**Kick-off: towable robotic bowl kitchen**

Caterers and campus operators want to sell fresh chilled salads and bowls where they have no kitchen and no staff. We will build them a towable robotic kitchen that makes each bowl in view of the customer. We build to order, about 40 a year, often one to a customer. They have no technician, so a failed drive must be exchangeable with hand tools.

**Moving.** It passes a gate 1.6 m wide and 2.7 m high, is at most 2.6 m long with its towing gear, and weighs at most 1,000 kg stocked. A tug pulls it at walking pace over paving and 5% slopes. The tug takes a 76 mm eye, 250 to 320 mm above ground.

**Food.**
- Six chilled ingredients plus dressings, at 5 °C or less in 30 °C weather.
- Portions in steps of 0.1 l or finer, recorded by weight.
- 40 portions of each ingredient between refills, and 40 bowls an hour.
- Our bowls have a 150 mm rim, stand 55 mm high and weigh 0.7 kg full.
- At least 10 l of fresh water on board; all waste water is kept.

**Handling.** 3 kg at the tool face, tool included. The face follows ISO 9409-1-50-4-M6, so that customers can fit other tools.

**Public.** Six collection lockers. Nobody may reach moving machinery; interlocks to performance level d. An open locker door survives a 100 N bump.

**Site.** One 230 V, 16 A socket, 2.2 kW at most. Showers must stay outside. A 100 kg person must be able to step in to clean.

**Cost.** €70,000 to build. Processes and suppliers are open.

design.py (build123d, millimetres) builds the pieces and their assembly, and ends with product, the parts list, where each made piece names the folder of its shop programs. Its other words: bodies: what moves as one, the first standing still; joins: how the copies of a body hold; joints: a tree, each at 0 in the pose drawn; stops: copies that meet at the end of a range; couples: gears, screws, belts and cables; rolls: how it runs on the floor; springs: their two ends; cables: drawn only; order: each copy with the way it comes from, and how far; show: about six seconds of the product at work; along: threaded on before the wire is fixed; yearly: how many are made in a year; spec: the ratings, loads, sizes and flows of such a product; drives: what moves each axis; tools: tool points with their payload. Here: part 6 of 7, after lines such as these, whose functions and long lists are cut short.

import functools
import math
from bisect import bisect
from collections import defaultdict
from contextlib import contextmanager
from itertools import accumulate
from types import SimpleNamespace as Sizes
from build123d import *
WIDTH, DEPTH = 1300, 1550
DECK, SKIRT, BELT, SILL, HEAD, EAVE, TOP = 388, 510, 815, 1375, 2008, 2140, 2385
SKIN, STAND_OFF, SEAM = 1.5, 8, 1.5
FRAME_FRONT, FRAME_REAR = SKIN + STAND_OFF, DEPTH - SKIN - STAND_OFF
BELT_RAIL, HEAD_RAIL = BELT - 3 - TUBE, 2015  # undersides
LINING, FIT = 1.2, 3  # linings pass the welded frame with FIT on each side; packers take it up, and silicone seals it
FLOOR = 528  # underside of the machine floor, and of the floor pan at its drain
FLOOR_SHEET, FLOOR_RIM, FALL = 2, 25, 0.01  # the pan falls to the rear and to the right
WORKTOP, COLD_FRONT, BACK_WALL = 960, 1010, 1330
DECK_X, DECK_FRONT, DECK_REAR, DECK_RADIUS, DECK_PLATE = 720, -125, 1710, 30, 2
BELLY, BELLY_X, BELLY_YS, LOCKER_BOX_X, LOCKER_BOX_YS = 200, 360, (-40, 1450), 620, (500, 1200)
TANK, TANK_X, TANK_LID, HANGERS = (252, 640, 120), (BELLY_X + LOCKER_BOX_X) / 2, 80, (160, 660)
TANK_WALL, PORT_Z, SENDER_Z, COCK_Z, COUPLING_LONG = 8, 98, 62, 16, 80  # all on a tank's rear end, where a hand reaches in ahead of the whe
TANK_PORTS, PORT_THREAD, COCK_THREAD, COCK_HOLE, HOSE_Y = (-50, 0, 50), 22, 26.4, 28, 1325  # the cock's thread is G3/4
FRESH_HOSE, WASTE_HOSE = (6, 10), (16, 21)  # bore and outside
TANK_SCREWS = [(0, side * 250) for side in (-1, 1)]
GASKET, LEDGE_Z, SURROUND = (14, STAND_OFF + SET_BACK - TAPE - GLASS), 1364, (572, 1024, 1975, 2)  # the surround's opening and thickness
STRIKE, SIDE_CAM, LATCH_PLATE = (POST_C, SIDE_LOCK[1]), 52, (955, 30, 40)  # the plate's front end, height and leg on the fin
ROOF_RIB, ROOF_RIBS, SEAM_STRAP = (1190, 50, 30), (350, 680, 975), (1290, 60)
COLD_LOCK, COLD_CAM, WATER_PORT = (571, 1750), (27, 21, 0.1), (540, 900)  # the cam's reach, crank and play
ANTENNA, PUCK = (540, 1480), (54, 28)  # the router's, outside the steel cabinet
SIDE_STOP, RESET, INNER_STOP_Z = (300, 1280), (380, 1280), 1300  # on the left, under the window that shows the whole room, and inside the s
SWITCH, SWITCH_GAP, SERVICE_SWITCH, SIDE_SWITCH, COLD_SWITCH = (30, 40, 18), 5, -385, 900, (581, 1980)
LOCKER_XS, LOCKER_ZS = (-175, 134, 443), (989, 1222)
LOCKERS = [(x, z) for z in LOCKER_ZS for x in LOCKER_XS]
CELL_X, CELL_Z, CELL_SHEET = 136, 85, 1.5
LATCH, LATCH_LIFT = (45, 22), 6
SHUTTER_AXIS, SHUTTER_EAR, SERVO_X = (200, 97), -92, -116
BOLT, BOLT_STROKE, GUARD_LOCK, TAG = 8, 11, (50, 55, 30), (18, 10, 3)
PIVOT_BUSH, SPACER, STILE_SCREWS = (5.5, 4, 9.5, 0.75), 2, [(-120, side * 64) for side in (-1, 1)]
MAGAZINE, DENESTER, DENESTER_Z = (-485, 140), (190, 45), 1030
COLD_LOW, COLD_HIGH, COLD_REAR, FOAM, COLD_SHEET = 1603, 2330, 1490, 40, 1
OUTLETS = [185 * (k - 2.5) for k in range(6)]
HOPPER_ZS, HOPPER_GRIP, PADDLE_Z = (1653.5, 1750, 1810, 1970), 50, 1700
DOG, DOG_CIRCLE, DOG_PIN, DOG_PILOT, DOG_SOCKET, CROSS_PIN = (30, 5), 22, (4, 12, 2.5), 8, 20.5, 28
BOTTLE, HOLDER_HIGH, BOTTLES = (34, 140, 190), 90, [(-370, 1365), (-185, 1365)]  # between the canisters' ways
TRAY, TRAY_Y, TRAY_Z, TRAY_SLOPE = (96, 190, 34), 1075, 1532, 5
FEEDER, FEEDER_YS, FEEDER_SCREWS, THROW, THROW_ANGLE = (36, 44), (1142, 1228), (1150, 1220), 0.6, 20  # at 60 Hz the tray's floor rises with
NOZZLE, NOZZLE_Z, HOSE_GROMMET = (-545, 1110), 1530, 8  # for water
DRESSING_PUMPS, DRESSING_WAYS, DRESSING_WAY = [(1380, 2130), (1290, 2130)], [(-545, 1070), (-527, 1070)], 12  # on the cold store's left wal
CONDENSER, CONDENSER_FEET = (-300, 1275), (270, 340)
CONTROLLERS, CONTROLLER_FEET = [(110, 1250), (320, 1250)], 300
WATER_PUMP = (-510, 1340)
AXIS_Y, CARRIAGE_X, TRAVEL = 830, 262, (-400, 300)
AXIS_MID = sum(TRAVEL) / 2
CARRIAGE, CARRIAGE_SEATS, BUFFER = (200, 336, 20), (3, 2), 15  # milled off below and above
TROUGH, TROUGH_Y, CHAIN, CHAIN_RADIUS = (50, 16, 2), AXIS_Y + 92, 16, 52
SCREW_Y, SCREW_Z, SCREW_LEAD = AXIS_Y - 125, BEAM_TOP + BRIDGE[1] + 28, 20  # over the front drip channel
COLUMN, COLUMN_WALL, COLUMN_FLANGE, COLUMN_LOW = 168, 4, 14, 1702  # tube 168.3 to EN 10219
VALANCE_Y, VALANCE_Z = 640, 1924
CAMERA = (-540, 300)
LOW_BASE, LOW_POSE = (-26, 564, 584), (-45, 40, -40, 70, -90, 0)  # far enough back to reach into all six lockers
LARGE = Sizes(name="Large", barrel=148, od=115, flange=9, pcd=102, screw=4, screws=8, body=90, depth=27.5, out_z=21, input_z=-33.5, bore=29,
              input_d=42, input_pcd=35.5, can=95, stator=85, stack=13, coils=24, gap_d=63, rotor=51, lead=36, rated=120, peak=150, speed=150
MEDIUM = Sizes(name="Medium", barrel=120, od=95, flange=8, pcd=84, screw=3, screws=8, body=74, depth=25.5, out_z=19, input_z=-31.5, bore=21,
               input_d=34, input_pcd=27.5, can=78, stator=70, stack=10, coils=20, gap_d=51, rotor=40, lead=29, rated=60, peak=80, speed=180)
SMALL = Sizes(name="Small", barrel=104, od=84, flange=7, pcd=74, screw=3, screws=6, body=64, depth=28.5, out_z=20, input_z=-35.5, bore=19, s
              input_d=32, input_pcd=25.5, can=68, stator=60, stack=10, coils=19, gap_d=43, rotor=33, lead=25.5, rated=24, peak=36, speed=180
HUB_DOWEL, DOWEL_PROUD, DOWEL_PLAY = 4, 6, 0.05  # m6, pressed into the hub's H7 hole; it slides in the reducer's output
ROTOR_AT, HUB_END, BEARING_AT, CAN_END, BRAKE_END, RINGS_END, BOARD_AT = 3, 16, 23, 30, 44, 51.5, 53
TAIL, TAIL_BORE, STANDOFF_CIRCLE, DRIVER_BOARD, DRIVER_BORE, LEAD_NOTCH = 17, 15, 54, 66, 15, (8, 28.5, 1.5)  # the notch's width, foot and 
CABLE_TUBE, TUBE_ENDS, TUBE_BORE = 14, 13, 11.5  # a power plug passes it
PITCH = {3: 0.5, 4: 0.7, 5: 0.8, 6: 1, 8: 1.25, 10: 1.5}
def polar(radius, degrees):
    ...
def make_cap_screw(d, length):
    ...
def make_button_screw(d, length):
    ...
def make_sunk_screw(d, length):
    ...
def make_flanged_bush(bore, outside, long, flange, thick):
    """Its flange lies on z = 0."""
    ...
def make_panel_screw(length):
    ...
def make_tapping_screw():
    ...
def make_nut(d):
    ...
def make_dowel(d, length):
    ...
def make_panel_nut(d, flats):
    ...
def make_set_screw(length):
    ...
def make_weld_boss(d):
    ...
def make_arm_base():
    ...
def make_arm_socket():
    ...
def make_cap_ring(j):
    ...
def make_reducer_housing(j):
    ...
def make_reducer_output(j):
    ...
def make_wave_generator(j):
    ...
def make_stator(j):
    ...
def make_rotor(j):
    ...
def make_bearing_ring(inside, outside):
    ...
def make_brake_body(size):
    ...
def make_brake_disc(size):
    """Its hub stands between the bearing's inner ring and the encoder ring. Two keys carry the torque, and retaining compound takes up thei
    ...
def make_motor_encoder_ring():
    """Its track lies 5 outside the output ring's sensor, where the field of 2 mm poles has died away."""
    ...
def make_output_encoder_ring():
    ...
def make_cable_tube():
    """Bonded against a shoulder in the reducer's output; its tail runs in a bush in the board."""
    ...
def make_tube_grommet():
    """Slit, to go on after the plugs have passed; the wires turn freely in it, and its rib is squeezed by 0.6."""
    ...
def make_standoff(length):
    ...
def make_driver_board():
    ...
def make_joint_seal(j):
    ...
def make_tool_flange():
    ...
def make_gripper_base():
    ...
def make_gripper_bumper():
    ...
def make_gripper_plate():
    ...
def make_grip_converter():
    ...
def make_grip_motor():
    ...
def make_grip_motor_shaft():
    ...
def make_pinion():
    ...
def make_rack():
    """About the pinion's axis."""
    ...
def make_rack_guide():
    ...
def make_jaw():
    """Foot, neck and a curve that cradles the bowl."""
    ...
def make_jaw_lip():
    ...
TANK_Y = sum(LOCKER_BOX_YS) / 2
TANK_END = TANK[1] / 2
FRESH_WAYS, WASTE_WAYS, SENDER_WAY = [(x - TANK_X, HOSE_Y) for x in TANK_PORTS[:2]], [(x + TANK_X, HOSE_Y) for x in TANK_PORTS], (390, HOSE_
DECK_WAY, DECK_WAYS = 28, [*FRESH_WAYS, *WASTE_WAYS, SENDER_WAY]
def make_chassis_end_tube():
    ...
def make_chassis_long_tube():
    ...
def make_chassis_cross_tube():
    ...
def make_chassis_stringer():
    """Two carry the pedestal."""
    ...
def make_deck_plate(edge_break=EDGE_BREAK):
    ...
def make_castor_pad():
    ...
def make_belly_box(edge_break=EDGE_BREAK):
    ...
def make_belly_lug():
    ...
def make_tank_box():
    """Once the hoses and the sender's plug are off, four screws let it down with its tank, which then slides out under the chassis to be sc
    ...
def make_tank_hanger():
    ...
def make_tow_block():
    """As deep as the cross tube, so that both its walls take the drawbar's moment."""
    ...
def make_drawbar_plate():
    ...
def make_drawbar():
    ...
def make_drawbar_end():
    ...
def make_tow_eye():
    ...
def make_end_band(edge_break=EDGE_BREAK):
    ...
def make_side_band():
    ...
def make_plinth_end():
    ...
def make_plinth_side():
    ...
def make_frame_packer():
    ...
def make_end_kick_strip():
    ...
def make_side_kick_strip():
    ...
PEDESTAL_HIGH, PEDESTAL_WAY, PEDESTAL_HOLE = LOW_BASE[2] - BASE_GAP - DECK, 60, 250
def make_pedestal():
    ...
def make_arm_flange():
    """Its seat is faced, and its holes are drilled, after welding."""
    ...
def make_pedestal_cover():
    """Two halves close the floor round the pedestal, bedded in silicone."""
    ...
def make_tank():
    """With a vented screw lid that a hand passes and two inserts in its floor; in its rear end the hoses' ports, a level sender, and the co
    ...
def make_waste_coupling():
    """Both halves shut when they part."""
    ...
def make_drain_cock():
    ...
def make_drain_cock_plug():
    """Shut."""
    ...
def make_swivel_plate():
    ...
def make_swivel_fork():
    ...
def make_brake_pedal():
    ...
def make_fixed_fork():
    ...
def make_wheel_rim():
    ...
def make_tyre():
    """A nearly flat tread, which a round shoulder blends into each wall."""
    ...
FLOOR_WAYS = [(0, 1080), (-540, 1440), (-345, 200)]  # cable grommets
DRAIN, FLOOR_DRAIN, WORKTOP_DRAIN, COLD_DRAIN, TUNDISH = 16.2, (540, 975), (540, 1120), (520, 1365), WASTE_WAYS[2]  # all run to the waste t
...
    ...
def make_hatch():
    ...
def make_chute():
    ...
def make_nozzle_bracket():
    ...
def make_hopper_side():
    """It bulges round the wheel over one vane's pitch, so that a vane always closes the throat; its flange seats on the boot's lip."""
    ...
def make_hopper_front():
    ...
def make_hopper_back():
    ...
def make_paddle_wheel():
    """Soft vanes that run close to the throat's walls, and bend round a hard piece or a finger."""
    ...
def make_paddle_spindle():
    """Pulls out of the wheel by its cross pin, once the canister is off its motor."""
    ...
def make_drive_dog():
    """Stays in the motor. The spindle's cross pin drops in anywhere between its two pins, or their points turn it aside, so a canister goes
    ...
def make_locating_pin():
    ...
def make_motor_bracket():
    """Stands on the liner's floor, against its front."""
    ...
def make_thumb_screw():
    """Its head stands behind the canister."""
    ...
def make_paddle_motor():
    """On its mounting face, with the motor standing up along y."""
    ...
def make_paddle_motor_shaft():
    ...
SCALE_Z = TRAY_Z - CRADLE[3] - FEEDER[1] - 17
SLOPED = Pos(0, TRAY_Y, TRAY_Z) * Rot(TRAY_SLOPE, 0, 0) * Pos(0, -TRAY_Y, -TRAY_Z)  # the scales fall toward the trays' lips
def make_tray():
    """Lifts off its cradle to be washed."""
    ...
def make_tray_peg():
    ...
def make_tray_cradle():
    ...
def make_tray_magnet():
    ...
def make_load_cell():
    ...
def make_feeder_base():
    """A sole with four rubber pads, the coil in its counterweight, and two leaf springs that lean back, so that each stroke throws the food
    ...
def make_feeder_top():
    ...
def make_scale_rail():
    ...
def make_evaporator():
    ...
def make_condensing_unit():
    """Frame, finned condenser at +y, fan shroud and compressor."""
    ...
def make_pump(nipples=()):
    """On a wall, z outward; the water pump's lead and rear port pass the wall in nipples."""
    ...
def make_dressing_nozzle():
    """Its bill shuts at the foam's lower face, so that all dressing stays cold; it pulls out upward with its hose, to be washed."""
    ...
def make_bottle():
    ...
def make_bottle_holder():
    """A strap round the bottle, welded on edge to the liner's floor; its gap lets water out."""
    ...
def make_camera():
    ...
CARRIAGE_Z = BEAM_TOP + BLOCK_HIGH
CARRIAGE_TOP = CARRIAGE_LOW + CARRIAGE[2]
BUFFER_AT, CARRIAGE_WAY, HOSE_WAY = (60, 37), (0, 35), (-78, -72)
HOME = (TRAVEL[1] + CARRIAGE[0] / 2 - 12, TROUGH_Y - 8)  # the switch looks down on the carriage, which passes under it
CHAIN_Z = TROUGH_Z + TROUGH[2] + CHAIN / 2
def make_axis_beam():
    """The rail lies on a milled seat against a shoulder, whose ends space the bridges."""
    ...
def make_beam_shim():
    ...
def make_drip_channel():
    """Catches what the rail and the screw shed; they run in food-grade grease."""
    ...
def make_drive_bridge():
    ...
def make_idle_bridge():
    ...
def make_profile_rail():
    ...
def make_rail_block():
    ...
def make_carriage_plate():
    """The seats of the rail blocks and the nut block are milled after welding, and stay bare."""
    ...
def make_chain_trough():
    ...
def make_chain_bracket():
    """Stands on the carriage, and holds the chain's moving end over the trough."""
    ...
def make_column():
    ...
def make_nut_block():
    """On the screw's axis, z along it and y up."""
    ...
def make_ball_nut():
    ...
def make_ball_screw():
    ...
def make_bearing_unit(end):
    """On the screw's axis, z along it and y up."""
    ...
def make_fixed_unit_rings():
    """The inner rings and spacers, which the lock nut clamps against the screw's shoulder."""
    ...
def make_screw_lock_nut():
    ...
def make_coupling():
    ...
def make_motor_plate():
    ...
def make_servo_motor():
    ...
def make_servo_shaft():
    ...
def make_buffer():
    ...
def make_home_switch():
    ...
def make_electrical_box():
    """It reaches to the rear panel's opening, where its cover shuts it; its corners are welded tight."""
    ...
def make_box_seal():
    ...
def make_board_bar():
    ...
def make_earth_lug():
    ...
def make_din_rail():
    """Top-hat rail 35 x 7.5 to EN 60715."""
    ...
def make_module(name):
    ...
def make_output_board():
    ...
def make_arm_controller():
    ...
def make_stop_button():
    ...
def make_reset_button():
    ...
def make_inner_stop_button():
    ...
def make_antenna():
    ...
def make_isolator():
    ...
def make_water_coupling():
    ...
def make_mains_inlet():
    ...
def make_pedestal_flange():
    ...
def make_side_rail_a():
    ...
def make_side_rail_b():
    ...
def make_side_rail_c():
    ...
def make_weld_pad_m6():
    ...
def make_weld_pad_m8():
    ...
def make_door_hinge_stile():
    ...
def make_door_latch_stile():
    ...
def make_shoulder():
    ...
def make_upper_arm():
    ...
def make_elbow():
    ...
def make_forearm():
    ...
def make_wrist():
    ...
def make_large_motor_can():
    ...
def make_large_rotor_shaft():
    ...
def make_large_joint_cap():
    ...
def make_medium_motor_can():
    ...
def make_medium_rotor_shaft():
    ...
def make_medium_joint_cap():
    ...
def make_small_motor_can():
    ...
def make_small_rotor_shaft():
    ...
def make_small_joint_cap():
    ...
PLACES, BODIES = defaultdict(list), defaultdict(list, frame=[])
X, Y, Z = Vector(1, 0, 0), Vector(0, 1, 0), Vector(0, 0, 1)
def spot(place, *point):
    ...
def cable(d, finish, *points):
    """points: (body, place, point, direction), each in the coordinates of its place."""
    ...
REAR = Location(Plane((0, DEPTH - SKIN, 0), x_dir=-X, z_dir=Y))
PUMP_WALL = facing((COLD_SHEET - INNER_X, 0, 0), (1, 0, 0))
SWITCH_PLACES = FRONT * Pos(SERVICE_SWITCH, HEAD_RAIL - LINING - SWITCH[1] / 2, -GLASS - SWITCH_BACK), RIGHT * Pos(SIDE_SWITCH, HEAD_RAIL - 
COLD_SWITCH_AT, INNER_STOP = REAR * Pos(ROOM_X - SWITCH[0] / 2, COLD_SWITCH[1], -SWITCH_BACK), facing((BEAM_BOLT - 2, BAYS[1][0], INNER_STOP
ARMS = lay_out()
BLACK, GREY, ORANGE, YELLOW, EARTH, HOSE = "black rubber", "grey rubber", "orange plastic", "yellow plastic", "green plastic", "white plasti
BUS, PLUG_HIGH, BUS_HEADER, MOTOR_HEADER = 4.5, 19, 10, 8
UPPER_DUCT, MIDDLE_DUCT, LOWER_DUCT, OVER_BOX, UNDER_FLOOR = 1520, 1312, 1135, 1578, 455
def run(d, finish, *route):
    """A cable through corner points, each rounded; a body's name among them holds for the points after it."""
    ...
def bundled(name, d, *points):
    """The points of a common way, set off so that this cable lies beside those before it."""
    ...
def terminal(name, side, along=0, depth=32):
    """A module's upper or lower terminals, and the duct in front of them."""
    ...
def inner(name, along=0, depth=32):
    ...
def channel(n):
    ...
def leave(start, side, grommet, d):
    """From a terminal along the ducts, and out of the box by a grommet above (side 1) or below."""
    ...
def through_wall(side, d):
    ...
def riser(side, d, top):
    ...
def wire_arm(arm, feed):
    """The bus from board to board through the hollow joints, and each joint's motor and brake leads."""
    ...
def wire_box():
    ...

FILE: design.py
def wire_kitchen():
    cold = lambda d, z: bundled("cold", d, (*COLD_WAY, OVER_BOX), (*COLD_WAY, z))
    motor_y, motor_top = PADDLE_MOTOR_Y - 16, PADDLE_Z + 125
    for k, x in enumerate(OUTLETS):
        side, grommet = (1, 1) if x > 0 else (-1, 2)
        for d, finish, start, grommet, shift in ((4, BLACK, channel(k), 0, -4), (3, GREY, inner("Motion controller", 10 * k - 45, 64), 1, 4)):
            way = cold(d, motor_top + 40)[-1]
            run(d, finish, *leave(start, 1, grommet, d), (way.X, way.Y, OVER_BOX), way, (way.X, motor_y + shift, way.Z), (x, motor_y + shift, way.Z), (x, motor_y + shift, motor_top))
        under = [spot(SLOPED, x + a, y, TRAY_Z - 28) for a, y in ((35, 1274), (35, TRAY_Y + 125), (FEEDER[0] / 2, TRAY_Y + 125))]
        run(3, BLACK, *leave(channel(6 + k), 1, 1 - side, 3), *through_wall(side, 3), (x + 35, 1274, OVER_BOX), *under)
        run(3, GREY, *leave(inner("Weighing module", 10 * k - 25, 64), 1, grommet, 3), *through_wall(side, 3), (x, 1285, OVER_BOX), spot(SLOPED, x, 1285, SCALE_Z + 15))
    run(3, GREY, *leave(inner("Cold controller", -20), 1, 1, 3), *cold(3, 2060), (INNER_X - 6, 1380, 2060), (INNER_X - 6, 1380, 1856))
    run(5, BLACK, *leave(inner("Cold controller", 0, 55), 1, 1, 5), *cold(5, 2250), (300, COLD_WAY[1], 2250))
    run(6, BLACK, *leave(terminal("Cold controller", -1), -1, 2, 6), (CONDENSER[0], CONDENSER[1] - 90, 900), (CONDENSER[0], CONDENSER[1] - 90, FLOOR + 190))
    for d, x, z in ((6, -200, 850), (8, -230, 870)):
        run(d, "copper", (x, 1430, FLOOR + 213), (x, 1430, z - 60), (x + 60, 1360, z), (430, 1360, z), (490 - 2 * d, 1400, z + 60), (490 - 2 * d, 1400, OVER_BOX), *cold(d, z + 1350), (300, COLD_WAY[1], z + 1350))

    tank_rear, port_z, waste, fresh = TANK_Y + TANK_END, BELLY + SKIN + PORT_Z, WASTE_HOSE[1], FRESH_HOSE[1]
    tank = lambda way, top: [(*way, top), (*way, port_z), (way[0], tank_rear + (COUPLING_LONG if way[0] > 0 else 22), port_z)]  # down through the deck to a tank's coupling; fresh water is on the left, waste on the right
    run(8, HOSE, (280, 1400, 2156), (280, 1400, 2110), (INNER_X - 8, 1420, 2080), (INNER_X - 8, 1420, HOPPER_FOOT + 6), (COLD_DRAIN[0] + 10, COLD_DRAIN[1] + 10, HOPPER_FOOT + 6))
    run(waste, HOSE, (*COLD_DRAIN, HOPPER_FOOT - TRAP_DROP), (*COLD_DRAIN, 900), (*TUNDISH, 760), (*TUNDISH, FLOOR + LINING + TUNDISH_ZS[1]))
    run(waste, HOSE, *tank(TUNDISH, FLOOR + LINING + TUNDISH_ZS[0]))
    run(waste, HOSE, (*WORKTOP_DRAIN, WORKTOP - TRAP_DROP), (*WORKTOP_DRAIN, 750), *tank(WASTE_WAYS[0], 630))
    x, y, z = spot(FALLING * Pos(*FLOOR_DRAIN, FLOOR_SHEET), 0, *GULLY_TAIL)
    run(waste, HOSE, (x, y, z), (x, y + 50, z - 1), (WASTE_WAYS[1][0], y + 180, z - 6), *tank(WASTE_WAYS[1], z - 12))
    run(fresh, HOSE, spot(REAR, *WATER_PORT, SKIN - 30), *tank(FRESH_WAYS[0], WATER_PORT[1]))
    (x, z), (a, _), head = WATER_PUMP, FRESH_WAYS[1], BACK_WALL - 84
    run(fresh, HOSE, (x, BACK_WALL + 6, z - 12), (x, 1400, z - 12), (x, 1400, 950), *tank(FRESH_WAYS[1], 800))
    run(fresh, HOSE, (a, tank_rear - 30, port_z), (a, tank_rear - 110, port_z), (a, tank_rear - 110, BELLY + 12))
    spill = TANK_PORTS[2] - TANK_X  # the fresh tank's overflow
    run(fresh, HOSE, (spill, tank_rear + 22, port_z), (spill, tank_rear + 110, port_z), (spill, tank_rear + 110, BELLY + 30))
    run(3, BLACK, *leave(channel(20), -1, 2, 3), (-450, 1370, 950), (-450, 1370, z + 12), (x, 1370, z + 12), (x, BACK_WALL + 6, z + 12))
    run(5, HOSE, (x - 10, head - 14, z + 15), (x - 10, 1185, z + 15), (NOZZLE[0], 1185, z + 70), (NOZZLE[0], 1185, OVER_BOX - 20), (*NOZZLE, OVER_BOX - 20), (*NOZZLE, NOZZLE_Z - 15))
    for k, (x, y) in enumerate(((FRESH_WAYS[1][0] + 7.5, HOSE_Y), SENDER_WAY)):  # the level senders, each with a plug at its tank
        (a, b), sender, middle = FLOOR_WAYS[0], BELLY + SKIN + SENDER_Z, math.copysign(TANK_X, x)
        run(3, GREY, *leave(terminal("Motion controller", -1, 8 * k - 48, 24), -1, 1, 3), (a - 7 + 14 * k, b + 60, 900), (a - 7 + 14 * k, b, 800), (a - 7 + 14 * k, b, UNDER_FLOOR + 20), (x, y, UNDER_FLOOR - 20),
            (x, y, sender), (middle, y - 60, sender), (middle, tank_rear + 15, sender))
    for k, ((y, z), (a, b), way) in enumerate(zip(DRESSING_PUMPS, BOTTLES, DRESSING_WAYS)):  # bottle, pump, hoses and nozzle all lie in the cold, clear of the canisters' ways
        head, motor, over = spot(PUMP_WALL, 0, 0, STAND_OFF + 84)[0], spot(PUMP_WALL, 0, 0, STAND_OFF + 35)[0], z - 72 - 6 * k
        run(5, HOSE, (a, b, HOPPER_FOOT + 10), (a, b, over), (head, y + 10, over), (head, y + 10, z - 30))
        run(5, HOSE, (head, y - 10, z - 30), (head, y - 10, over), (way[0], y - 70, over), (*way, over), (*way, HOPPER_FOOT + 10))
        top = cold(3, over + 20)[-1]
        run(3, BLACK, *leave(channel(18 + k), 1, 0, 3), (top.X, top.Y, OVER_BOX), top, (top.X - 40, 1435, top.Z), (motor - 25, 1435, top.Z), (motor - 25, y, top.Z - 10), (motor, y, top.Z - 10), (motor, y, z - 26))
    back, front = FLOOR_WAYS[1:]
    trunk = lambda d: bundled("lockers", d, (*back, 900), (*back, UNDER_FLOOR), (front[0], 1300, UNDER_FLOOR), (*front, UNDER_FLOOR), (*front, 700), (front[0], LOCKER_WAY, 800))
    run(3, BLACK, *leave(channel(23), -1, 2, 3), *trunk(3), (front[0], LOCKER_WAY, DENESTER_Z + 20), (MAGAZINE[0] + DENESTER[0] / 2, LOCKER_WAY, DENESTER_Z + 20))
    for n, (x, z) in enumerate(LOCKERS):
        cell = lambda *point: Vector(x, 0, z) + Vector(point)
        lane, level, rear = Vector(0, *polar(2.5, 120 * n)), CELL_Z + 30, LATCH[1] + 31
        run(4, BLACK, *leave(channel(12 + n), -1, 2, 4), *trunk(4), Vector(front[0], LOCKER_WAY, z + level) + lane, cell(LATCH[0], LOCKER_WAY, level) + lane, cell(LATCH[0], rear, level - 8))
        beside, before = Vector(0, LOCKER_WAY, z + level) + Vector(0, *polar(4, 60)), x + LATCH[0] + 15 - (LOCKER_XS[1] - LOCKER_XS[0])
        feed = [(before, rear, z + level - 8), beside + X * before] if n % 3 else [*leave(terminal("Motion controller", -1, 44 + n, 40), -1, 2, 2.5), *trunk(2.5), beside + X * front[0]]
        run(2.5, GREY, *feed, beside + X * (x + LATCH[0] + 8), cell(LATCH[0] + 8, rear, level - 8))  # the lockers' bus, from latch to latch
        run(2.5, BLACK, cell(LATCH[0] - 20, 40, 100), cell(SERVO_X, 40, 100), cell(SERVO_X, SHUTTER_AXIS[0] - 30, 100))
        light = [(shift, (ROOF_WAY[0] + shift, LOCKER_LIGHT[1] + 6, CELL_Z - 5)) for shift in (-3, -0.5)]
        for shift, end in (*light, (2.5, (BOWL_SENSOR[0] - 16, BOWL_SENSOR[1], CELL_Z - 8))):
            run(2, BLACK, cell(LATCH[0] - 10 + 2 * shift, rear, 97), cell(LATCH[0] - 10 + 2 * shift, 90, 97), cell(ROOF_WAY[0] + shift, ROOF_WAY[1], 97), cell(ROOF_WAY[0] + shift, ROOF_WAY[1], CELL_Z - 8), cell(*end))
    tap, rises = Vector(0, LOCKER_WAY, 0) + Vector(0, *polar(4, 180)), (-CELL_Z - 17, CELL_Z + 30, LOCKER_RISE + CELL_Z + 30)
    for k, rise in enumerate(rises):  # the safety bus runs under, between and over the lockers; every guard lock and door switch taps it
        level = tap + Z * (LOCKER_ZS[0] + rise)
        run(3, YELLOW, *leave(terminal("Safety relay", -1, 8 * k - 22, 80), -1, 2, 3), *trunk(3), level + X * front[0], level + X * (LOCKER_XS[-1] + SWITCH_WAY[0] + 15))
    for n, (x, z) in enumerate(LOCKERS):
        under, over, socket = LOCKER_ZS[0] + rises[n // 3], LOCKER_ZS[0] + rises[n // 3 + 1], z - CELL_Z - 17
        run(3, YELLOW, (x, tap.Y, under), (x, tap.Y + 15, socket), (x, BOLT_Y + BOLT - GUARD_LOCK[1], socket))
        run(3, YELLOW, (x + SWITCH_WAY[0], SWITCH_WAY[1], z + CELL_Z + 6), (x + SWITCH_WAY[0], SWITCH_WAY[1], z + CELL_Z + 15), (x + SWITCH_WAY[0] + 12, tap.Y, over))
    for k, (y, z) in enumerate((SIDE_STOP, RESET)):
        run(4, GREY, *leave(terminal("Safety relay", -1, 8 * k + 4, 90), -1, 2, 4), *trunk(4)[:-1], (-580, y, 740), (-580, y, z), (40 - WIDTH / 2, y, z))
    top = spot(INNER_STOP, 0, 0, 12)
    run(4, GREY, *leave(terminal("Safety relay", 1, 30, 90), 1, 0, 4), *riser(1, 4, 1960), (603, 930, HEAD_RAIL - 55), (603, 860, HEAD_RAIL - 6), (top[0] - 10, top[1], HEAD_RAIL - 6), (top[0] - 10, top[1], INNER_STOP_Z + 40))
    above = HEAD_RAIL + 30
    run(3, BLACK, *leave(inner("Terminal row", 24, 38), 1, 2, 3), *riser(-1, 3, above), (-572, 100, above), (-560, 70, above + 35), (-520, FRAME_FRONT + 20, above + 13), (-480, FRAME_FRONT + 20, above + 13))
    run(3, BLACK, *leave(inner("Terminal row", 32, 38), 1, 2, 3), *riser(-1, 3, VALANCE_Z - 4), (-575, VALANCE_Y + 10, VALANCE_Z - 4), (-495, VALANCE_Y + 10, VALANCE_Z - 4))
    run(4, GREY, *leave(inner("Router", 15, 70), 1, 2, 4), *riser(-1, 4, above), (-578, CAMERA[1], above), (*CAMERA, above), (*CAMERA, HEAD_RAIL - LINING + 6))
    for a in (-1.6, 1.6):  # two channels to each door switch
        way, (service, side) = (CEILING_WAY[0] + a, CEILING_WAY[1]), [Vector(spot(at, a, -5, 0)) for at in SWITCH_PLACES]
        run(3, GREY, *leave(terminal("Safety relay", 1, 3 * a, 55), 1, 2, 3), *riser(-1, 3, above), (-575, 180, above), (*way, above), (*way, service.Z), service)
        run(3, GREY, *leave(terminal("Safety relay", 1, 3 * a, 75), 1, 0, 3), *riser(1, 3, 1940), side - X * 32, side)
        switch = Vector(spot(COLD_SWITCH_AT, 2 * a, -SWITCH[1] / 2, SWITCH[2] / 2))
        run(3, GREY, *leave(terminal("Safety relay", 1, 3 * a - 20, 65), 1, 2, 3), (switch.X, 1450, OVER_BOX), (switch.X, COLD_REAR + 5, OVER_BOX), (switch.X, COLD_REAR + 5, COLD_LOW + 60), (switch.X, switch.Y, COLD_LOW + 120), switch)
    home = CARRIAGE_TOP + 32
    run(3, GREY, *leave(terminal("Servo drive", 1, 15), 1, 0, 3), *riser(1, 3, above), (570, HOME[1], home + 25), (*HOME, home + 25), (*HOME, home))
    run(7, ORANGE, *leave(inner("Servo drive", 0, 120), 1, 1, 7), *riser(1, 7, above), (575, 928, SCREW_Z + 85), (597, SCREW_Y, SCREW_Z + 85), (597, SCREW_Y, SCREW_Z + 42))


def wire_arms(low, high):
    level = FLOOR + 75
    for k, (x, y) in enumerate(CONTROLLERS):
        for d, finish, start, grommet, shift in ((6, ORANGE, inner("Contactor", 45 + 12 * k, 78), 0, -60), (4, GREY, terminal("Router", -1, 16 * k - 8), 1, -30), (3, BLACK, terminal("Terminal row", -1, 8 * k + 6), 1, 0)):
            run(d, finish, *leave(start, -1, grommet, d), (x + shift, 1450, 920), (x + shift, 1450, level), (x + shift, y + 135, level))
    (x, y), way, base = CONTROLLERS[0], FLOOR_WAYS[0], DECK + PEDESTAL_WAY
    wire_arm(low, [(x - 40, y - 135, level), (x - 40, way[1], level), (*way, level), (*way, base), (LOW_BASE[0], LOW_BASE[1] + 240, base), (*LOW_BASE[:2], base)])
    (x, y), top, way = CONTROLLERS[1], CHAIN_Z + 2 * CHAIN_RADIUS, (CARRIAGE_X + CARRIAGE_WAY[0], AXIS_Y + CARRIAGE_WAY[1])
    fixed, moving = AXIS_MID - 20, CARRIAGE_X - 20
    bow = fixed - (TRAVEL[1] - CARRIAGE_X) / 2 - 10 - CHAIN_RADIUS
    chain = [(fixed, TROUGH_Y, CHAIN_Z), (bow, TROUGH_Y, CHAIN_Z), (bow, TROUGH_Y, top), "carriage", (moving, TROUGH_Y, top)]
    run(CHAIN, "black plastic", *chain)
    wire_arm(high, [(x + 50, y + 135, level), (x + 50, 1420, level), (575, 1420, level), (575, 1420, 1500), *riser(1, BUS, HEAD_RAIL + 30), (560, TROUGH_Y + 13, CHAIN_Z), (fixed + 80, TROUGH_Y + 13, CHAIN_Z),
                    (fixed + 20, TROUGH_Y, CHAIN_Z), *[(bow + 15 * (k != 1), TROUGH_Y, CHAIN_Z + CHAIN_RADIUS * k) for k in range(3)], "carriage", (CARRIAGE_X, TROUGH_Y, top), (*way, top), (*way, CARRIAGE_Z - 50), (CARRIAGE_X, AXIS_Y, COLUMN_LOW + 70)])
    column, base, shoulder, upper = ("carriage", Pos(CARRIAGE_X + HOSE_WAY[0], AXIS_Y + HOSE_WAY[1])), ("carriage", high.at["Base"]), *[(high.on[link], high.at[link]) for link in ("Shoulder", "Upper arm")]
    cable(10, "#6d6b6c plastic", (*column, (0, 0, CARRIAGE_TOP), (0, 0, -1)), (*column, (0, 0, 1800), (0, 0, -1)), (*column, (-22, -24, 1722), (0, -0.3, -1)), (*base, (44, 112, 18), (0.5, -0.75, 0.45)),
          (*base, (62, 70, 50), (0.2, -0.7, 0.7)), (*base, (76, 38, 102), (0, -0.3, 1)), (*shoulder, (50, 26, -96), (0.8, 0.5, -0.3)), (*upper, (-34, -102, -38), (1, 0, 0.05)), (*upper, (53, -102, -33), (1, 0.1, 0.1)),
          (*upper, (125, -20, -22), (0.4, 0.9, 0.1)), (*upper, (180, 66, -12), (0.95, 0.15, 0)), (*upper, (245, 75, -22), (0.8, 0.5, -0.15)))


wire_box()
wire_kitchen()
wire_arms(*ARMS)
run(3, BLACK, *leave(inner("Router", -12, 76), 1, 2, 3), (-460, 1450, OVER_BOX), (-460, 1450, ANTENNA[1]), *[spot(REAR, *ANTENNA, SKIN - depth) for depth in (100, 18)])  # the antenna's coaxial lead

# ================================================================ one order: the overhead arm doses at two outlets while the low arm serves locker 5
def pose(arm, *angles):
    return {f"{arm} J{n}": angle for n, angle in enumerate(angles or [0] * 6, 1)}


AT_OUTLET, WAITING = pose("overhead", 15.6, 13.3, 7.1, -3.3, -8.8, -20.6), pose("low", 80, 58.6, -64.9, -14.8, 3.6, -5.2)
INTO_LOCKER = [pose("low", 65.7, 54.2, -68.6, -0.1, 5, -13.5), pose("low", 52, 51.8, -69.6, 13.4, 2.1, -17.6), pose("low", 39.3, 51.7, -69.6, 25.4, -1.8, -17.8),
               pose("low", 29.2, 53.1, -69.1, 35.2, -4.3, -15.4), pose("low", 20.4, 55.3, -68, 44, -5.2, -11.6)]
SHOW = [{"move": AT_OUTLET, "seconds": 0.7},  # the carriage waits while the overhead arm moves, to keep within 2.2 kW
        {"move": {"carriage": 35}, "seconds": 0.3},
        {"move": {"dispenser 2": 60}, "seconds": 0.5},
        *[{"move": {"feeder 2": stroke}, "seconds": 0.1} for stroke in (THROW, -THROW, 0)],
        {"move": {"carriage": -150}, "seconds": 0.6},
        {"move": WAITING | {"low gripper": 203, "dispenser 1": 120, "locker 5 guard": BOLT_STROKE}, "seconds": 1.3},
        {"move": {"locker 5 shutter": 90}, "seconds": 0.5},
        *[{"move": move, "seconds": 0.2, "steady": True} for move in INTO_LOCKER],
        {"move": {"low gripper": 140}, "seconds": 0.4},
        {"move": {"low gripper": 203}, "seconds": 0.4},
        *[{"move": move, "seconds": 0.2, "steady": True} for move in [*INTO_LOCKER[-2::-1], WAITING]],
        {"move": {"locker 5 shutter": 0}, "seconds": 0.5},
        {"move": {"locker 5 guard": 0}, "seconds": 0.15},
        {"move": {"locker 5 latch": LATCH_LIFT}, "seconds": 0.15},
        {"move": pose("low") | {"low gripper": 0, "locker 5 door": 90}, "seconds": 1.3},
        {"move": {"carriage": 0, "locker 5 door": 0}, "seconds": 0.8},
        {"move": pose("overhead"), "seconds": 0.8},
        {"move": {"locker 5 latch": 0}, "seconds": 0.15}]
WHITE, ARM_WHITE, DARK, BRUSHED = "#f1f0f4 paint", "#f6f4f7 paint", "#3a3837 paint", "stainless steel"
S235, DC01, INOX, ALU, A356 = "mild steel S235", "steel DC01", "stainless steel 304", "aluminium 6061-T6", "aluminium A356"
CASTORS = "set of castors, two swivel with brake and two fixed, 272 x 104 solid rubber, plate 165 x 140, 350 kg each"


def made(folder, material, finish, **more):
    return {"folder": folder, "material": material, "finish": finish, **more}


def bought(name, material=None, finish=None, grams=None, **more):
    return {"bought": name, **({"material": material, "finish": finish, "grams": grams} if material else {}), **more}


def stainless(name):
    return {"bought": name, "material": INOX, "finish": BRUSHED}


def tapped(d, points, start, end):
    return [{"male": False, "d": d, "pitch": PITCH.get(d, 1), "from": [x, y, start], "to": [x, y, end]} for x, y in points]


def tank_threads():
    ends = [(PORT_THREAD, 1, x, PORT_Z) for x in TANK_PORTS] + [(COCK_THREAD, 1.814, 0, COCK_Z)]
    return tapped(6, TANK_SCREWS, 0, 10) + [{"male": False, "d": d, "pitch": pitch, "from": [x, TANK_END, z], "to": [x, TANK_END - TANK_WALL, z]} for d, pitch, x, z in ends]


def stud(d, start, end):
    return [{"male": True, "d": d, "pitch": PITCH.get(d, 1), "from": [0, 0, start], "to": [0, 0, end]}]


def copies(name, piece):
    return [place * piece for place in PLACES[name]]


if __name__ == "__main__":
    assembly = Compound(children=[
        *copies("Chassis end tube", make_chassis_end_tube()),  # Chassis end tube
        *copies("Chassis long tube", make_chassis_long_tube()),  # Chassis long tube
        *copies("Chassis cross tube", make_chassis_cross_tube()),  # Chassis cross tube
        *copies("Chassis stringer", make_chassis_stringer()),  # Chassis stringer
        *copies("Plinth end", make_plinth_end()),  # Plinth end
        *copies("Plinth side", make_plinth_side()),  # Plinth side
        *copies("Deck plate", make_deck_plate()),  # Deck plate
        *copies("Castor pad", make_castor_pad()),  # Castor pad
        *copies("Belly lug", make_belly_lug()),  # Belly lug
        *copies("Tow block", make_tow_block()),  # Tow block
        *copies("Frame packer", make_frame_packer()),  # Frame packer
        *copies("Belly box", make_belly_box()),  # Belly box
        *copies("Tank box", make_tank_box()),  # Tank box
        *copies("Tank hanger", make_tank_hanger()),  # Tank hanger
        *copies("Pedestal", make_pedestal()),  # Pedestal
        *copies("Pedestal flange", make_pedestal_flange()),  # Pedestal flange
        *copies("Column flange", make_arm_flange()),  # Column flange
        *copies("Pedestal cover", make_pedestal_cover()),  # Pedestal cover
        *copies("Drawbar plate", make_drawbar_plate()),  # Drawbar plate
        *copies("Drawbar", make_drawbar()),  # Drawbar
        *copies("Drawbar end", make_drawbar_end()),  # Drawbar end
        *copies("End band", make_end_band()),  # End band
        *copies("Side band", make_side_band()),  # Side band
        *copies("End kick strip", make_end_kick_strip()),  # End kick strip
        *copies("Side kick strip", make_side_kick_strip()),  # Side kick strip
        *copies("Tow eye", make_tow_eye()),  # Tow eye
        *copies("Water tank", make_tank()),  # Water tank
        *copies("Waste coupling", make_waste_coupling()),  # Waste coupling
        *copies("Drain cock", make_drain_cock()),  # Drain cock
        *copies("Drain cock plug", make_drain_cock_plug()),  # Drain cock plug
        *copies("Swivel castor plate", make_swivel_plate()),  # Swivel castor plate
        *copies("Swivel castor fork", make_swivel_fork()),  # Swivel castor fork
        *copies("Swivel castor pedal", make_brake_pedal()),  # Swivel castor pedal
        *copies("Fixed castor fork", make_fixed_fork()),  # Fixed castor fork
        *copies("Castor rim", make_wheel_rim()),  # Castor rim
        *copies("Castor tyre", make_tyre()),  # Castor tyre
        *copies("Deep post", make_deep_post()),  # Deep post
        *copies("Corner post", make_corner_post()),  # Corner post
        *copies("Door surround", make_door_surround()),  # Door surround
        *copies("Deep tapped pad", make_deep_tapped_pad()),  # Deep tapped pad
        *copies("Window rail", make_window_rail()),  # Window rail
        *copies("Front post", make_front_post()),  # Front post
        *copies("Post rivet", make_post_rivet()),  # Post rivet
        *copies("Post", make_post()),  # Post
        *copies("Lining post", make_lining_post()),  # Lining post
        *copies("Cross rail", make_cross_rail()),  # Cross rail
        *copies("Locker rail", make_locker_rail()),  # Locker rail
        *copies("Side rail A", make_side_rail_a()),  # Side rail A
        *copies("Side rail B", make_side_rail_b()),  # Side rail B
        *copies("Side rail C", make_side_rail_c()),  # Side rail C
        *copies("Foot bar", make_foot_bar()),  # Foot bar
        *copies("Tapped pad", make_tapped_pad()),  # Tapped pad
        *copies("Floor pan", make_floor_pan()),  # Floor pan
        *copies("Worktop side", make_worktop_side()),  # Worktop side
        *copies("Foot lug", make_foot_lug()),  # Foot lug
        *copies("Foot sleeve", make_foot_sleeve()),  # Foot sleeve
        *copies("Floor rib", make_floor_rib()),  # Floor rib
        *copies("Machine floor", make_machine_floor()),  # Machine floor
        *copies("Worktop", make_worktop()),  # Worktop
        *copies("Worktop rim", make_worktop_rim()),  # Worktop rim
        *copies("Back wall", make_back_wall()),  # Back wall
        *copies("Cheek", make_cheek()),  # Cheek
        *copies("Lining packer", make_lining_packer()),  # Lining packer
        *copies("Lower lining", make_lower_lining()),  # Lower lining
        *copies("Upper lining", make_upper_lining()),  # Upper lining
        *copies("Right window lining", make_right_window_lining()),  # Right window lining
        *copies("Left window lining", make_left_window_lining()),  # Left window lining
        *copies("Front lining", make_front_lining()),  # Front lining
        *copies("Lining strip", make_lining_strip()),  # Lining strip
        *copies("Ceiling", make_ceiling()),  # Ceiling
        *copies("Shelf", make_shelf()),  # Shelf
        *copies("Electrical box", make_electrical_box()),  # Electrical box
        *copies("Shelf stile", make_shelf_stile()),  # Shelf stile
        *copies("Magazine base", make_magazine_base()),  # Magazine base
        *copies("Magazine post", make_magazine_post()),  # Magazine post
        *copies("Bowl denester", make_denester()),  # Bowl denester
        *copies("Nozzle bracket", make_nozzle_bracket()),  # Nozzle bracket
        *copies("Chain trough", make_chain_trough()),  # Chain trough
        *copies("Chain bracket", make_chain_bracket()),  # Chain bracket
        *copies("Setting block", make_setting_block()),  # Setting block
        *copies("Cold sleeve", make_sleeve(HOPPER_FOOT - COLD_LOW)),  # Cold sleeve
        *copies("Carriage sleeve", make_sleeve(CARRIAGE[2])),  # Carriage sleeve
        *copies("Tube grommet", make_tube_grommet()),  # Tube grommet
        *copies("Water coupling", make_water_coupling()),  # Water coupling
        *copies("Grip converter", make_grip_converter()),  # Grip converter
        *copies("Weld pad M6", make_weld_pad_m6()),  # Weld pad M6
        *copies("Weld pad M8", make_weld_pad_m8()),  # Weld pad M8
        *copies("Board bar", make_board_bar()),  # Board bar
        *copies("Weld boss M6", make_weld_boss(6)),  # Weld boss M6
        *copies("Long weld boss M6", make_long_weld_boss()),  # Long weld boss M6
        *copies("Weld boss M8", make_weld_boss(8)),  # Weld boss M8
        *copies("Front skirt", make_front_skirt()),  # Front skirt
        *copies("Rear skirt", make_rear_skirt()),  # Rear skirt
        *copies("Condenser duct", make_condenser_duct()),  # Condenser duct
        *copies("Right skirt", make_right_skirt()),  # Right skirt
        *copies("Left skirt", make_left_skirt()),  # Left skirt
        *copies("Rear side skirt", make_rear_side_skirt()),  # Rear side skirt
        *copies("Locker fascia", make_locker_fascia()),  # Locker fascia
        *copies("Light fascia", make_light_fascia()),  # Light fascia
        *copies("Right window panel", make_right_window_panel()),  # Right window panel
        *copies("Left window panel", make_left_window_panel()),  # Left window panel
        *copies("Door header", make_door_header()),  # Door header
        *copies("Left middle panel", make_left_middle_panel()),  # Left middle panel
        *copies("Rear side panel", make_rear_side_panel()),  # Rear side panel
        *copies("Box cover", make_box_cover()),  # Box cover
        *copies("Cover gasket", make_cover_gasket()),  # Cover gasket
        *copies("Door seam seal", make_door_seam_seal()),  # Door seam seal
        *copies("Floor seal", make_floor_seal()),  # Floor seal
        *copies("Corner seal", make_corner_seal()),  # Corner seal
        *copies("Ledge seal", make_ledge_seal()),  # Ledge seal
        *copies("Glazing gasket", make_glazing_gasket()),  # Glazing gasket
        *copies("Service door seal", make_service_door_seal()),  # Service door seal
        *copies("Side door seal", make_side_door_seal()),  # Side door seal
        *copies("Fascia seal", make_fascia_seal()),  # Fascia seal
        *copies("Post seal", make_post_seal()),  # Post seal
        *copies("Roof baffle", make_roof_baffle()),  # Roof baffle
        *copies("Seam seal", make_seam_seal()),  # Seam seal
        *copies("Eave flashing", make_eave_flashing()),  # Eave flashing
        *copies("Box seal", make_box_seal()),  # Box seal
        *copies("Filter fan", make_filter(55)),  # Filter fan
        *copies("Outlet filter", make_filter(20)),  # Outlet filter

        *copies("Service door plate", make_service_door_plate()),  # Service door plate
        *copies("Cold door", make_cold_door()),  # Cold door
        *copies("Side door leaf", make_side_door_leaf()),  # Side door leaf
        *copies("Side door skirt", make_side_door_skirt()),  # Side door skirt
        *copies("Rear panel", make_rear_panel()),  # Rear panel
        *copies("Front cap", make_front_cap()),  # Front cap
        *copies("Rear cap", make_rear_cap()),  # Rear cap
        *copies("Roof rib", make_roof_rib()),  # Roof rib
        *copies("Seam strap", make_seam_strap()),  # Seam strap
        *copies("Roof tape", make_tape((-SEAM_STRAP[0] / 2, SEAM_STRAP[0] / 2))),  # Roof tape
        *copies("Diffuser", make_diffuser()),  # Diffuser
        *copies("Hinge stile", make_hinge_stile()),  # Hinge stile
        *copies("Door jamb", make_door_jamb()),  # Door jamb
        *copies("Hinge shim", make_hinge_shim()),  # Hinge shim
        *copies("Service door pane", make_service_door_pane()),  # Service door pane
        *copies("Door hinge stile", make_door_hinge_stile()),  # Door hinge stile
        *copies("Door latch stile", make_door_latch_stile()),  # Door latch stile
        *copies("Pull bar", make_pull_bar()),  # Pull bar
        *copies("Pull fin", make_pull_fin()),  # Pull fin
        *copies("Latch plate", make_latch_plate()),  # Latch plate
        *copies("Front glass", make_glass(FRONT_GLASS)),  # Front glass
        *copies("Front tape", make_tape(FRONT_GLASS)),  # Front tape
        *copies("Side glass", make_glass(SIDE_GLASS)),  # Side glass
        *copies("Side tape", make_tape_frame(SIDE_GLASS, True)),  # Side tape
        *copies("Door glass", make_glass(DOOR_GLASS)),  # Door glass
        *copies("Door tape", make_tape_frame(DOOR_GLASS)),  # Door tape
        *copies("Hinge fixed leaf", make_fixed_leaf()),  # Hinge fixed leaf
        *copies("Hinge moving leaf", make_moving_leaf()),  # Hinge moving leaf
        *copies("Lock barrel", make_lock_barrel()),  # Lock barrel
        *copies("Lock plug", make_lock_plug()),  # Lock plug
        *copies("Lock cam", make_lock_cam(SKIN, 43)),  # Lock cam
        *copies("Side lock cam", make_lock_cam(SKIN + STAND_OFF + SURROUND[3], SIDE_CAM)),  # Side lock cam
        *copies("Cold lock cam", make_lock_cam(SKIN + STAND_OFF, *COLD_CAM)),  # Cold lock cam
        *copies("Panel nut M19", make_panel_nut(19, 22)),  # Panel nut M19
        *copies("Panel nut M22", make_panel_nut(22, 27)),  # Panel nut M22
        *copies("Panel nut M45", make_panel_nut(45, 52)),  # Panel nut M45
        *copies("Earth lug", make_earth_lug()),  # Earth lug
        *copies("Set screw M5x8, thread lock", make_set_screw(8)),  # Set screw M5x8, thread lock
        *copies("Pull handle", make_handle()),  # Pull handle
        *copies("Cold door core", make_cold_door_core()),  # Cold door core
        *copies("Cold door gasket", make_cold_door_gasket()),  # Cold door gasket
        *copies("Locker left wall", make_locker_left_wall()),  # Locker left wall
        *copies("Locker right wall", make_locker_right_wall()),  # Locker right wall
        *copies("Locker floor", make_locker_floor()),  # Locker floor
        *copies("Locker roof", make_locker_roof()),  # Locker roof
        *copies("Locker door", make_locker_door()),  # Locker door
        *copies("Locker mat", make_locker_mat()),  # Locker mat
        *copies("Locker pane", make_locker_pane()),  # Locker pane
        *copies("Shutter", make_shutter()),  # Shutter
        *copies("Latch keeper", make_latch_keeper()),  # Latch keeper
        *copies("Door pull", make_door_pull()),  # Door pull
        *copies("Pivot plate", make_pivot_plate()),  # Pivot plate
        *copies("Door shoe", make_door_shoe()),  # Door shoe
        *copies("Door arbor", make_door_arbor()),  # Door arbor
        *copies("Door stay", make_door_stay()),  # Door stay
        *copies("Shutter carrier", make_shutter_carrier()),  # Shutter carrier
        *copies("Shutter stiffener", make_shutter_stiffener()),  # Shutter stiffener
        *copies("Door spacer", make_door_spacer()),  # Door spacer
        *copies("Pivot bush", make_flanged_bush(4, *PIVOT_BUSH)),  # Pivot bush
        *copies("Security screw, thread lock", make_button_screw(3, 10)),  # Security screw, thread lock
        *copies("Door closer", make_door_closer()),  # Door closer
        *copies("Stop pin, thread lock", make_stop_pin()),  # Stop pin, thread lock
        *copies("Arbor bush", make_arbor_bush()),  # Arbor bush
        *copies("Dowel 6x12", make_dowel(6, 12)),  # Dowel 6x12
        *copies("Cartridge dowel", make_dowel(3, 16)),  # Cartridge dowel
        *copies("Hub dowel", make_dowel(HUB_DOWEL, 2 * DOWEL_PROUD)),  # Hub dowel
        *copies("Foot dowel", make_dowel(4, 16)),  # Foot dowel
        *copies("Latch solenoid", make_latch_body()),  # Latch solenoid
        *copies("Latch bolt", make_latch_bolt()),  # Latch bolt
        *copies("Guard lock", make_guard_lock()),  # Guard lock
        *copies("Guard bolt", make_guard_bolt()),  # Guard bolt
        *copies("Locker switch", make_locker_switch()),  # Locker switch
        *copies("Safety tag", make_safety_tag()),  # Safety tag
        *copies("Shutter servo", make_servo_case()),  # Shutter servo
        *copies("Shutter servo horn", make_servo_horn()),  # Shutter servo horn
        *copies("Shoulder screw", make_shoulder_screw()),  # Shoulder screw
        *copies("Locker light", make_light_bar(180)),  # Locker light
        *copies("Fascia light", make_light_bar(960)),  # Fascia light
        *copies("Work light", make_light_bar(990)),  # Work light
        *copies("Bowl sensor", make_sensor()),  # Bowl sensor
        *copies("Door switch", make_door_switch()),  # Door switch
        *copies("Switch actuator", make_door_switch()),  # Switch actuator
        *copies("Temperature probe", make_sensor()),  # Temperature probe
        *copies("Bowl", make_bowl()),  # Bowl
        *copies("Bowl stack", make_bowl_stack()),  # Bowl stack
        *copies("Grommet", make_grommet(GROMMET, LINING)),  # Grommet
        *copies("Drain", make_drain()),  # Drain
        *copies("Drain trap", make_drain_trap()),  # Drain trap
        *copies("Floor gully", make_floor_gully()),  # Floor gully
        *copies("Tundish", make_tundish()),  # Tundish
        *copies("Deck grommet", make_grommet(DECK_WAY, DECK_PLATE)),  # Deck grommet
        *copies("Small grommet", make_grommet(SMALL_GROMMET, CELL_SHEET)),  # Small grommet
        *copies("Hose grommet", make_grommet(HOSE_GROMMET, 2)),  # Hose grommet
        *copies("Pedestal grommet", make_grommet(SMALL_GROMMET, THICK_SHEET)),  # Pedestal grommet
        *copies("Diffuser tape", make_diffuser_tape()),  # Diffuser tape
        *copies("Cold shell", make_cold_shell()),  # Cold shell
        *copies("Cold liner", make_cold_liner()),  # Cold liner
        *copies("Cold side", make_cold_side()),  # Cold side
        *copies("Liner side", make_liner_side()),  # Liner side
        *copies("Liner roof", make_liner_roof()),  # Liner roof
        *copies("Outlet collar", make_outlet_collar()),  # Outlet collar
        *copies("Outlet boot", make_outlet_boot()),  # Outlet boot
        *copies("Motor bracket", make_motor_bracket()),  # Motor bracket
        *copies("Bottle holder", make_bottle_holder()),  # Bottle holder
        *copies("Hopper side", make_hopper_side()),  # Hopper side
        *copies("Tray", make_tray()),  # Tray
        *copies("Tray peg", make_tray_peg()),  # Tray peg
        *copies("Tray cradle", make_tray_cradle()),  # Tray cradle
        *copies("Tray magnet", make_tray_magnet()),  # Tray magnet
        *copies("Chute", make_chute()),  # Chute
        *copies("Floor insulation", make_floor_insulation()),  # Floor insulation
        *copies("Front insulation", make_front_insulation()),  # Front insulation
        *copies("Side insulation", make_side_insulation()),  # Side insulation
        *copies("Roof insulation", make_roof_insulation()),  # Roof insulation
        *copies("Rear insulation", make_rear_insulation()),  # Rear insulation
        *copies("Wall rail", make_wall_rail()),  # Wall rail
        *copies("Rail strip", make_rail_strip()),  # Rail strip
        *copies("Hatch", make_hatch()),  # Hatch
        *copies("Hopper front", make_hopper_front()),  # Hopper front
        *copies("Hopper back", make_hopper_back()),  # Hopper back
        *copies("Scale rail", make_scale_rail()),  # Scale rail
        *copies("Paddle wheel", make_paddle_wheel()),  # Paddle wheel
        *copies("Paddle spindle", make_paddle_spindle()),  # Paddle spindle
        *copies("Drive dog", make_drive_dog()),  # Drive dog
        *copies("Spindle bush", make_flanged_bush(10, 12, 4, 18, 1)),  # Spindle bush
        *copies("Locating pin", make_locating_pin()),  # Locating pin
        *copies("Cross pin", make_dowel(DOG_PIN[0], CROSS_PIN)),  # Cross pin
        *copies("Thumb screw", make_thumb_screw()),  # Thumb screw
        *copies("Paddle motor", make_paddle_motor()),  # Paddle motor
        *copies("Paddle motor shaft", make_paddle_motor_shaft()),  # Paddle motor shaft
        *copies("Load cell", make_load_cell()),  # Load cell
        *copies("Feeder base", make_feeder_base()),  # Feeder base
        *copies("Feeder top", make_feeder_top()),  # Feeder top
        *copies("Evaporator", make_evaporator()),  # Evaporator
        *copies("Condensing unit", make_condensing_unit()),  # Condensing unit
        *copies("Water pump", make_pump((-12, 12))),  # Water pump
        *copies("Dressing pump", make_pump()),  # Dressing pump
        *copies("Dressing nozzle", make_dressing_nozzle()),  # Dressing nozzle
        *copies("Dressing bottle", make_bottle()),  # Dressing bottle
        *copies("Camera", make_camera()),  # Camera
        *copies("Axis beam", make_axis_beam()),  # Axis beam
        *copies("Beam shim", make_beam_shim()),  # Beam shim
        *copies("Drip channel", make_drip_channel()),  # Drip channel
        *copies("Drive bridge", make_drive_bridge()),  # Drive bridge
        *copies("Idle bridge", make_idle_bridge()),  # Idle bridge
        *copies("Profile rail", make_profile_rail()),  # Profile rail
        *copies("Rail block", make_rail_block()),  # Rail block
        *copies("Carriage plate", make_carriage_plate()),  # Carriage plate
        *copies("Column", make_column()),  # Column
        *copies("Nut block", make_nut_block()),  # Nut block
        *copies("Motor plate", make_motor_plate()),  # Motor plate
        *copies("Ball screw", make_ball_screw()),  # Ball screw
        *copies("Ball nut", make_ball_nut()),  # Ball nut
        *copies("Fixed bearing unit", make_bearing_unit(1)),  # Fixed bearing unit
        *copies("Fixed bearing rings", make_fixed_unit_rings()),  # Fixed bearing rings
        *copies("Screw lock nut", make_screw_lock_nut()),  # Screw lock nut
        *copies("Floating bearing unit", make_bearing_unit(-1)),  # Floating bearing unit
        *copies("Coupling", make_coupling()),  # Coupling
        *copies("Servo motor", make_servo_motor()),  # Servo motor
        *copies("Servo motor shaft", make_servo_shaft()),  # Servo motor shaft
        *copies("Rubber buffer", make_buffer()),  # Rubber buffer
        *copies("Home switch, thread lock", make_home_switch()),  # Home switch, thread lock
        *copies("DIN rail", make_din_rail()),  # DIN rail
        *copies("Residual-current breaker", make_module("Residual-current breaker")),  # Residual-current breaker
        *copies("Supply 48 V", make_module("Supply 48 V")),  # Supply 48 V
        *copies("Supply 24 V", make_module("Supply 24 V")),  # Supply 24 V
        *copies("Safety relay", make_module("Safety relay")),  # Safety relay
        *copies("Contactor", make_module("Contactor")),  # Contactor
        *copies("Servo drive", make_module("Servo drive")),  # Servo drive
        *copies("Battery backup", make_module("Battery backup")),  # Battery backup
        *copies("Computer", make_module("Computer")),  # Computer
        *copies("Router", make_module("Router")),  # Router
        *copies("Weighing module", make_module("Weighing module")),  # Weighing module
        *copies("Motion controller", make_module("Motion controller")),  # Motion controller
        *copies("Cold controller", make_module("Cold controller")),  # Cold controller
        *copies("Terminal row", make_module("Terminal row")),  # Terminal row
        *copies("Output board", make_output_board()),  # Output board
        *copies("Arm controller", make_arm_controller()),  # Arm controller
        *copies("Stop button", make_stop_button()),  # Stop button
        *copies("Reset button", make_reset_button()),  # Reset button
        *copies("Inner stop button", make_inner_stop_button()),  # Inner stop button
        *copies("Isolator", make_isolator()),  # Isolator
        *copies("Antenna", make_antenna()),  # Antenna
        *copies("Mains inlet", make_mains_inlet()),  # Mains inlet
        *copies("Arm base", make_arm_base()),  # Arm base
        *copies("Arm socket", make_arm_socket()),  # Arm socket
        *copies("Shoulder", make_shoulder()),  # Shoulder
        *copies("Upper arm", make_upper_arm()),  # Upper arm
        *copies("Elbow", make_elbow()),  # Elbow
        *copies("Forearm", make_forearm()),  # Forearm
        *copies("Wrist", make_wrist()),  # Wrist
        *copies("Large reducer housing", make_reducer_housing(LARGE)),  # Large reducer housing
        *copies("Large reducer output", make_reducer_output(LARGE)),  # Large reducer output
        *copies("Large wave generator", make_wave_generator(LARGE)),  # Large wave generator
        *copies("Large stator", make_stator(LARGE)),  # Large stator
        *copies("Large rotor", make_rotor(LARGE)),  # Large rotor
        *copies("Large motor can", make_large_motor_can()),  # Large motor can
        *copies("Large rotor shaft", make_large_rotor_shaft()),  # Large rotor shaft
        *copies("Large joint cap", make_large_joint_cap()),  # Large joint cap
        *copies("Large cap ring", make_cap_ring(LARGE)),  # Large cap ring
        *copies("Large joint seal", make_joint_seal(LARGE)),  # Large joint seal
        *copies("Medium reducer housing", make_reducer_housing(MEDIUM)),  # Medium reducer housing
        *copies("Medium reducer output", make_reducer_output(MEDIUM)),  # Medium reducer output
        *copies("Medium wave generator", make_wave_generator(MEDIUM)),  # Medium wave generator
        *copies("Medium stator", make_stator(MEDIUM)),  # Medium stator
        *copies("Medium rotor", make_rotor(MEDIUM)),  # Medium rotor
        *copies("Medium motor can", make_medium_motor_can()),  # Medium motor can
        *copies("Medium rotor shaft", make_medium_rotor_shaft()),  # Medium rotor shaft
        *copies("Medium joint cap", make_medium_joint_cap()),  # Medium joint cap
        *copies("Medium cap ring", make_cap_ring(MEDIUM)),  # Medium cap ring
        *copies("Medium joint seal", make_joint_seal(MEDIUM)),  # Medium joint seal
        *copies("Small reducer housing", make_reducer_housing(SMALL)),  # Small reducer housing
        *copies("Small reducer output", make_reducer_output(SMALL)),  # Small reducer output
        *copies("Small wave generator", make_wave_generator(SMALL)),  # Small wave generator
        *copies("Small stator", make_stator(SMALL)),  # Small stator
        *copies("Small rotor", make_rotor(SMALL)),  # Small rotor
        *copies("Small motor can", make_small_motor_can()),  # Small motor can
        *copies("Small rotor shaft", make_small_rotor_shaft()),  # Small rotor shaft
        *copies("Small joint cap", make_small_joint_cap()),  # Small joint cap
        *copies("Small cap ring", make_cap_ring(SMALL)),  # Small cap ring
        *copies("Small joint seal", make_joint_seal(SMALL)),  # Small joint seal
        *copies("Tail bearing inner ring", make_bearing_ring(17, 19.9)),  # Tail bearing inner ring
        *copies("Tail bearing outer ring", make_bearing_ring(20.1, 26)),  # Tail bearing outer ring
        *copies("Brake body", make_brake_body("Slim")),  # Brake body
        *copies("Brake disc", make_brake_disc("Slim")),  # Brake disc
        *copies("Large brake body", make_brake_body("Large")),  # Large brake body
        *copies("Large brake disc", make_brake_disc("Large")),  # Large brake disc
        *copies("Motor encoder ring", make_motor_encoder_ring()),  # Motor encoder ring
        *copies("Output encoder ring", make_output_encoder_ring()),  # Output encoder ring
        *copies("Cable tube", make_cable_tube()),  # Cable tube
        *copies("Tube bush", make_flanged_bush(TUBE_ENDS, DRIVER_BORE, 3, 17, 1)),  # Tube bush
        *copies("Driver board", make_driver_board()),  # Driver board
        *copies("Standoff", make_standoff(BOARD_AT - CAN_END - 3)),  # Standoff
        *copies("Tool flange", make_tool_flange()),  # Tool flange
        *copies("Gripper base", make_gripper_base()),  # Gripper base
        *copies("Gripper bumper", make_gripper_bumper()),  # Gripper bumper
        *copies("Gripper plate", make_gripper_plate()),  # Gripper plate
        *copies("Grip motor", make_grip_motor()),  # Grip motor
        *copies("Grip motor shaft", make_grip_motor_shaft()),  # Grip motor shaft
        *copies("Pinion", make_pinion()),  # Pinion
        *copies("Rack", make_rack()),  # Rack
        *copies("Rack guide", make_rack_guide()),  # Rack guide
        *copies("Jaw", make_jaw()),  # Jaw
        *copies("Jaw lip", make_jaw_lip()),  # Jaw lip
        *copies("Cover screw", make_cap_screw(3, 12)),  # Cover screw
        *copies("Countersunk screw M3x16", make_sunk_screw(3, 16)),  # Countersunk screw M3x16
        *copies("Countersunk screw M4x12, thread lock", make_sunk_screw(4, 12)),  # Countersunk screw M4x12, thread lock
        *copies("Nut M4", make_nut(4)),  # Nut M4
        *copies("Nut M3", make_nut(3)),  # Nut M3
        *copies("Tapping screw", make_tapping_screw()),  # Tapping screw
        *copies("Panel screw", make_panel_screw(8)),  # Panel screw
        *copies("Cam screw, thread lock", make_panel_screw(8)),  # Cam screw, thread lock
        *copies("Long panel screw", make_panel_screw(10)),  # Long panel screw
        *copies("Button screw M8x25", make_button_screw(8, 25)),  # Button screw M8x25
        *copies("Cap screw M10x16", make_cap_screw(10, 16)),  # Cap screw M10x16
        *copies("Cap screw M8x20", make_cap_screw(8, 20)),  # Cap screw M8x20
        *copies("Cap screw M8x45", make_cap_screw(8, 45)),  # Cap screw M8x45
        *copies("Button screw M8x12, thread lock", make_button_screw(8, 12)),  # Button screw M8x12, thread lock
        *copies("Button screw M6x8, thread lock", make_button_screw(6, 8)),  # Button screw M6x8, thread lock
        *copies("Button screw M6x12", make_button_screw(6, 12)),  # Button screw M6x12
        *copies("Button screw M4x8, thread lock", make_button_screw(4, 8)),  # Button screw M4x8, thread lock
        *copies("Button screw M4x12, thread lock", make_button_screw(4, 12)),  # Button screw M4x12, thread lock
        *copies("Button screw M5x8", make_button_screw(5, 8)),  # Button screw M5x8
        *copies("Cap screw M8x60", make_cap_screw(8, 60)),  # Cap screw M8x60
        *copies("Cap screw M5x20", make_cap_screw(5, 20)),  # Cap screw M5x20
        *copies("Cap screw M6x70", make_cap_screw(6, 70)),  # Cap screw M6x70
        *copies("Cap screw M6x45", make_cap_screw(6, 45)),  # Cap screw M6x45
        *copies("Cap screw M6x25", make_cap_screw(6, 25)),  # Cap screw M6x25
        *copies("Cap screw M3x20, thread lock", make_cap_screw(3, 20)),  # Cap screw M3x20, thread lock
        *copies("Cap screw M4x20", make_cap_screw(4, 20)),  # Cap screw M4x20
        *copies("Cap screw M4x12", make_cap_screw(4, 12)),  # Cap screw M4x12
        *copies("Cap screw M3x12", make_cap_screw(3, 12)),  # Cap screw M3x12
        *copies("Cap screw M6x16", make_cap_screw(6, 16)),  # Cap screw M6x16
        *copies("Button screw M3x10", make_button_screw(3, 10)),  # Button screw M3x10
        *copies("Cap screw M4x16", make_cap_screw(4, 16)),  # Cap screw M4x16
        *copies("Cap screw M8x65", make_cap_screw(8, 65)),  # Cap screw M8x65
        *copies("Cap screw M5x16", make_cap_screw(5, 16)),  # Cap screw M5x16
        *copies("Button screw M3x6, thread lock", make_button_screw(3, 6)),  # Button screw M3x6, thread lock
        *copies("Button screw M4x20", make_button_screw(4, 20)),  # Button screw M4x20
    ])

product = {
    "name": "Towable robotic bowl kitchen",
    "yearly": 40,
    "pieces": {
        "Chassis end tube": made("chassis_end_tube", S235, WHITE),
        "Chassis long tube": made("chassis_long_tube", S235, WHITE),
        "Chassis cross tube": made("chassis_cross_tube", S235, WHITE),
        "Chassis stringer": made("chassis_stringer", S235, WHITE),
        "Plinth end": made("plinth_end", S235, WHITE),
        "Plinth side": made("plinth_side", S235, WHITE),
        "Deck plate": made("deck_plate", S235, WHITE),
        "Castor pad": made("castor_pad", S235, WHITE),
        "Belly lug": made("belly_lug", S235, WHITE),
        "Tow block": made("tow_block", S235, WHITE),
        "Frame packer": made("frame_packer", S235, WHITE),
        "Belly box": made("belly_box", DC01, WHITE),
        "Tank box": made("tank_box", DC01, WHITE),
        "Tank hanger": made("tank_hanger", S235, WHITE),
        "Pedestal": made("pedestal", S235, WHITE),
        "Pedestal flange": made("pedestal_flange", S235, WHITE),
        "Column flange": made("pedestal_flange", S235, DARK),
        "Pedestal cover": made("pedestal_cover", INOX, BRUSHED),
        "Drawbar plate": made("drawbar_plate", S235, WHITE),
        "Drawbar": made("drawbar", S235, WHITE),
        "Drawbar end": made("drawbar_end", INOX, BRUSHED),
        "End band": made("end_band", INOX, BRUSHED),
        "Side band": made("side_band", INOX, BRUSHED),
        "End kick strip": made("end_kick_strip", INOX, BRUSHED),
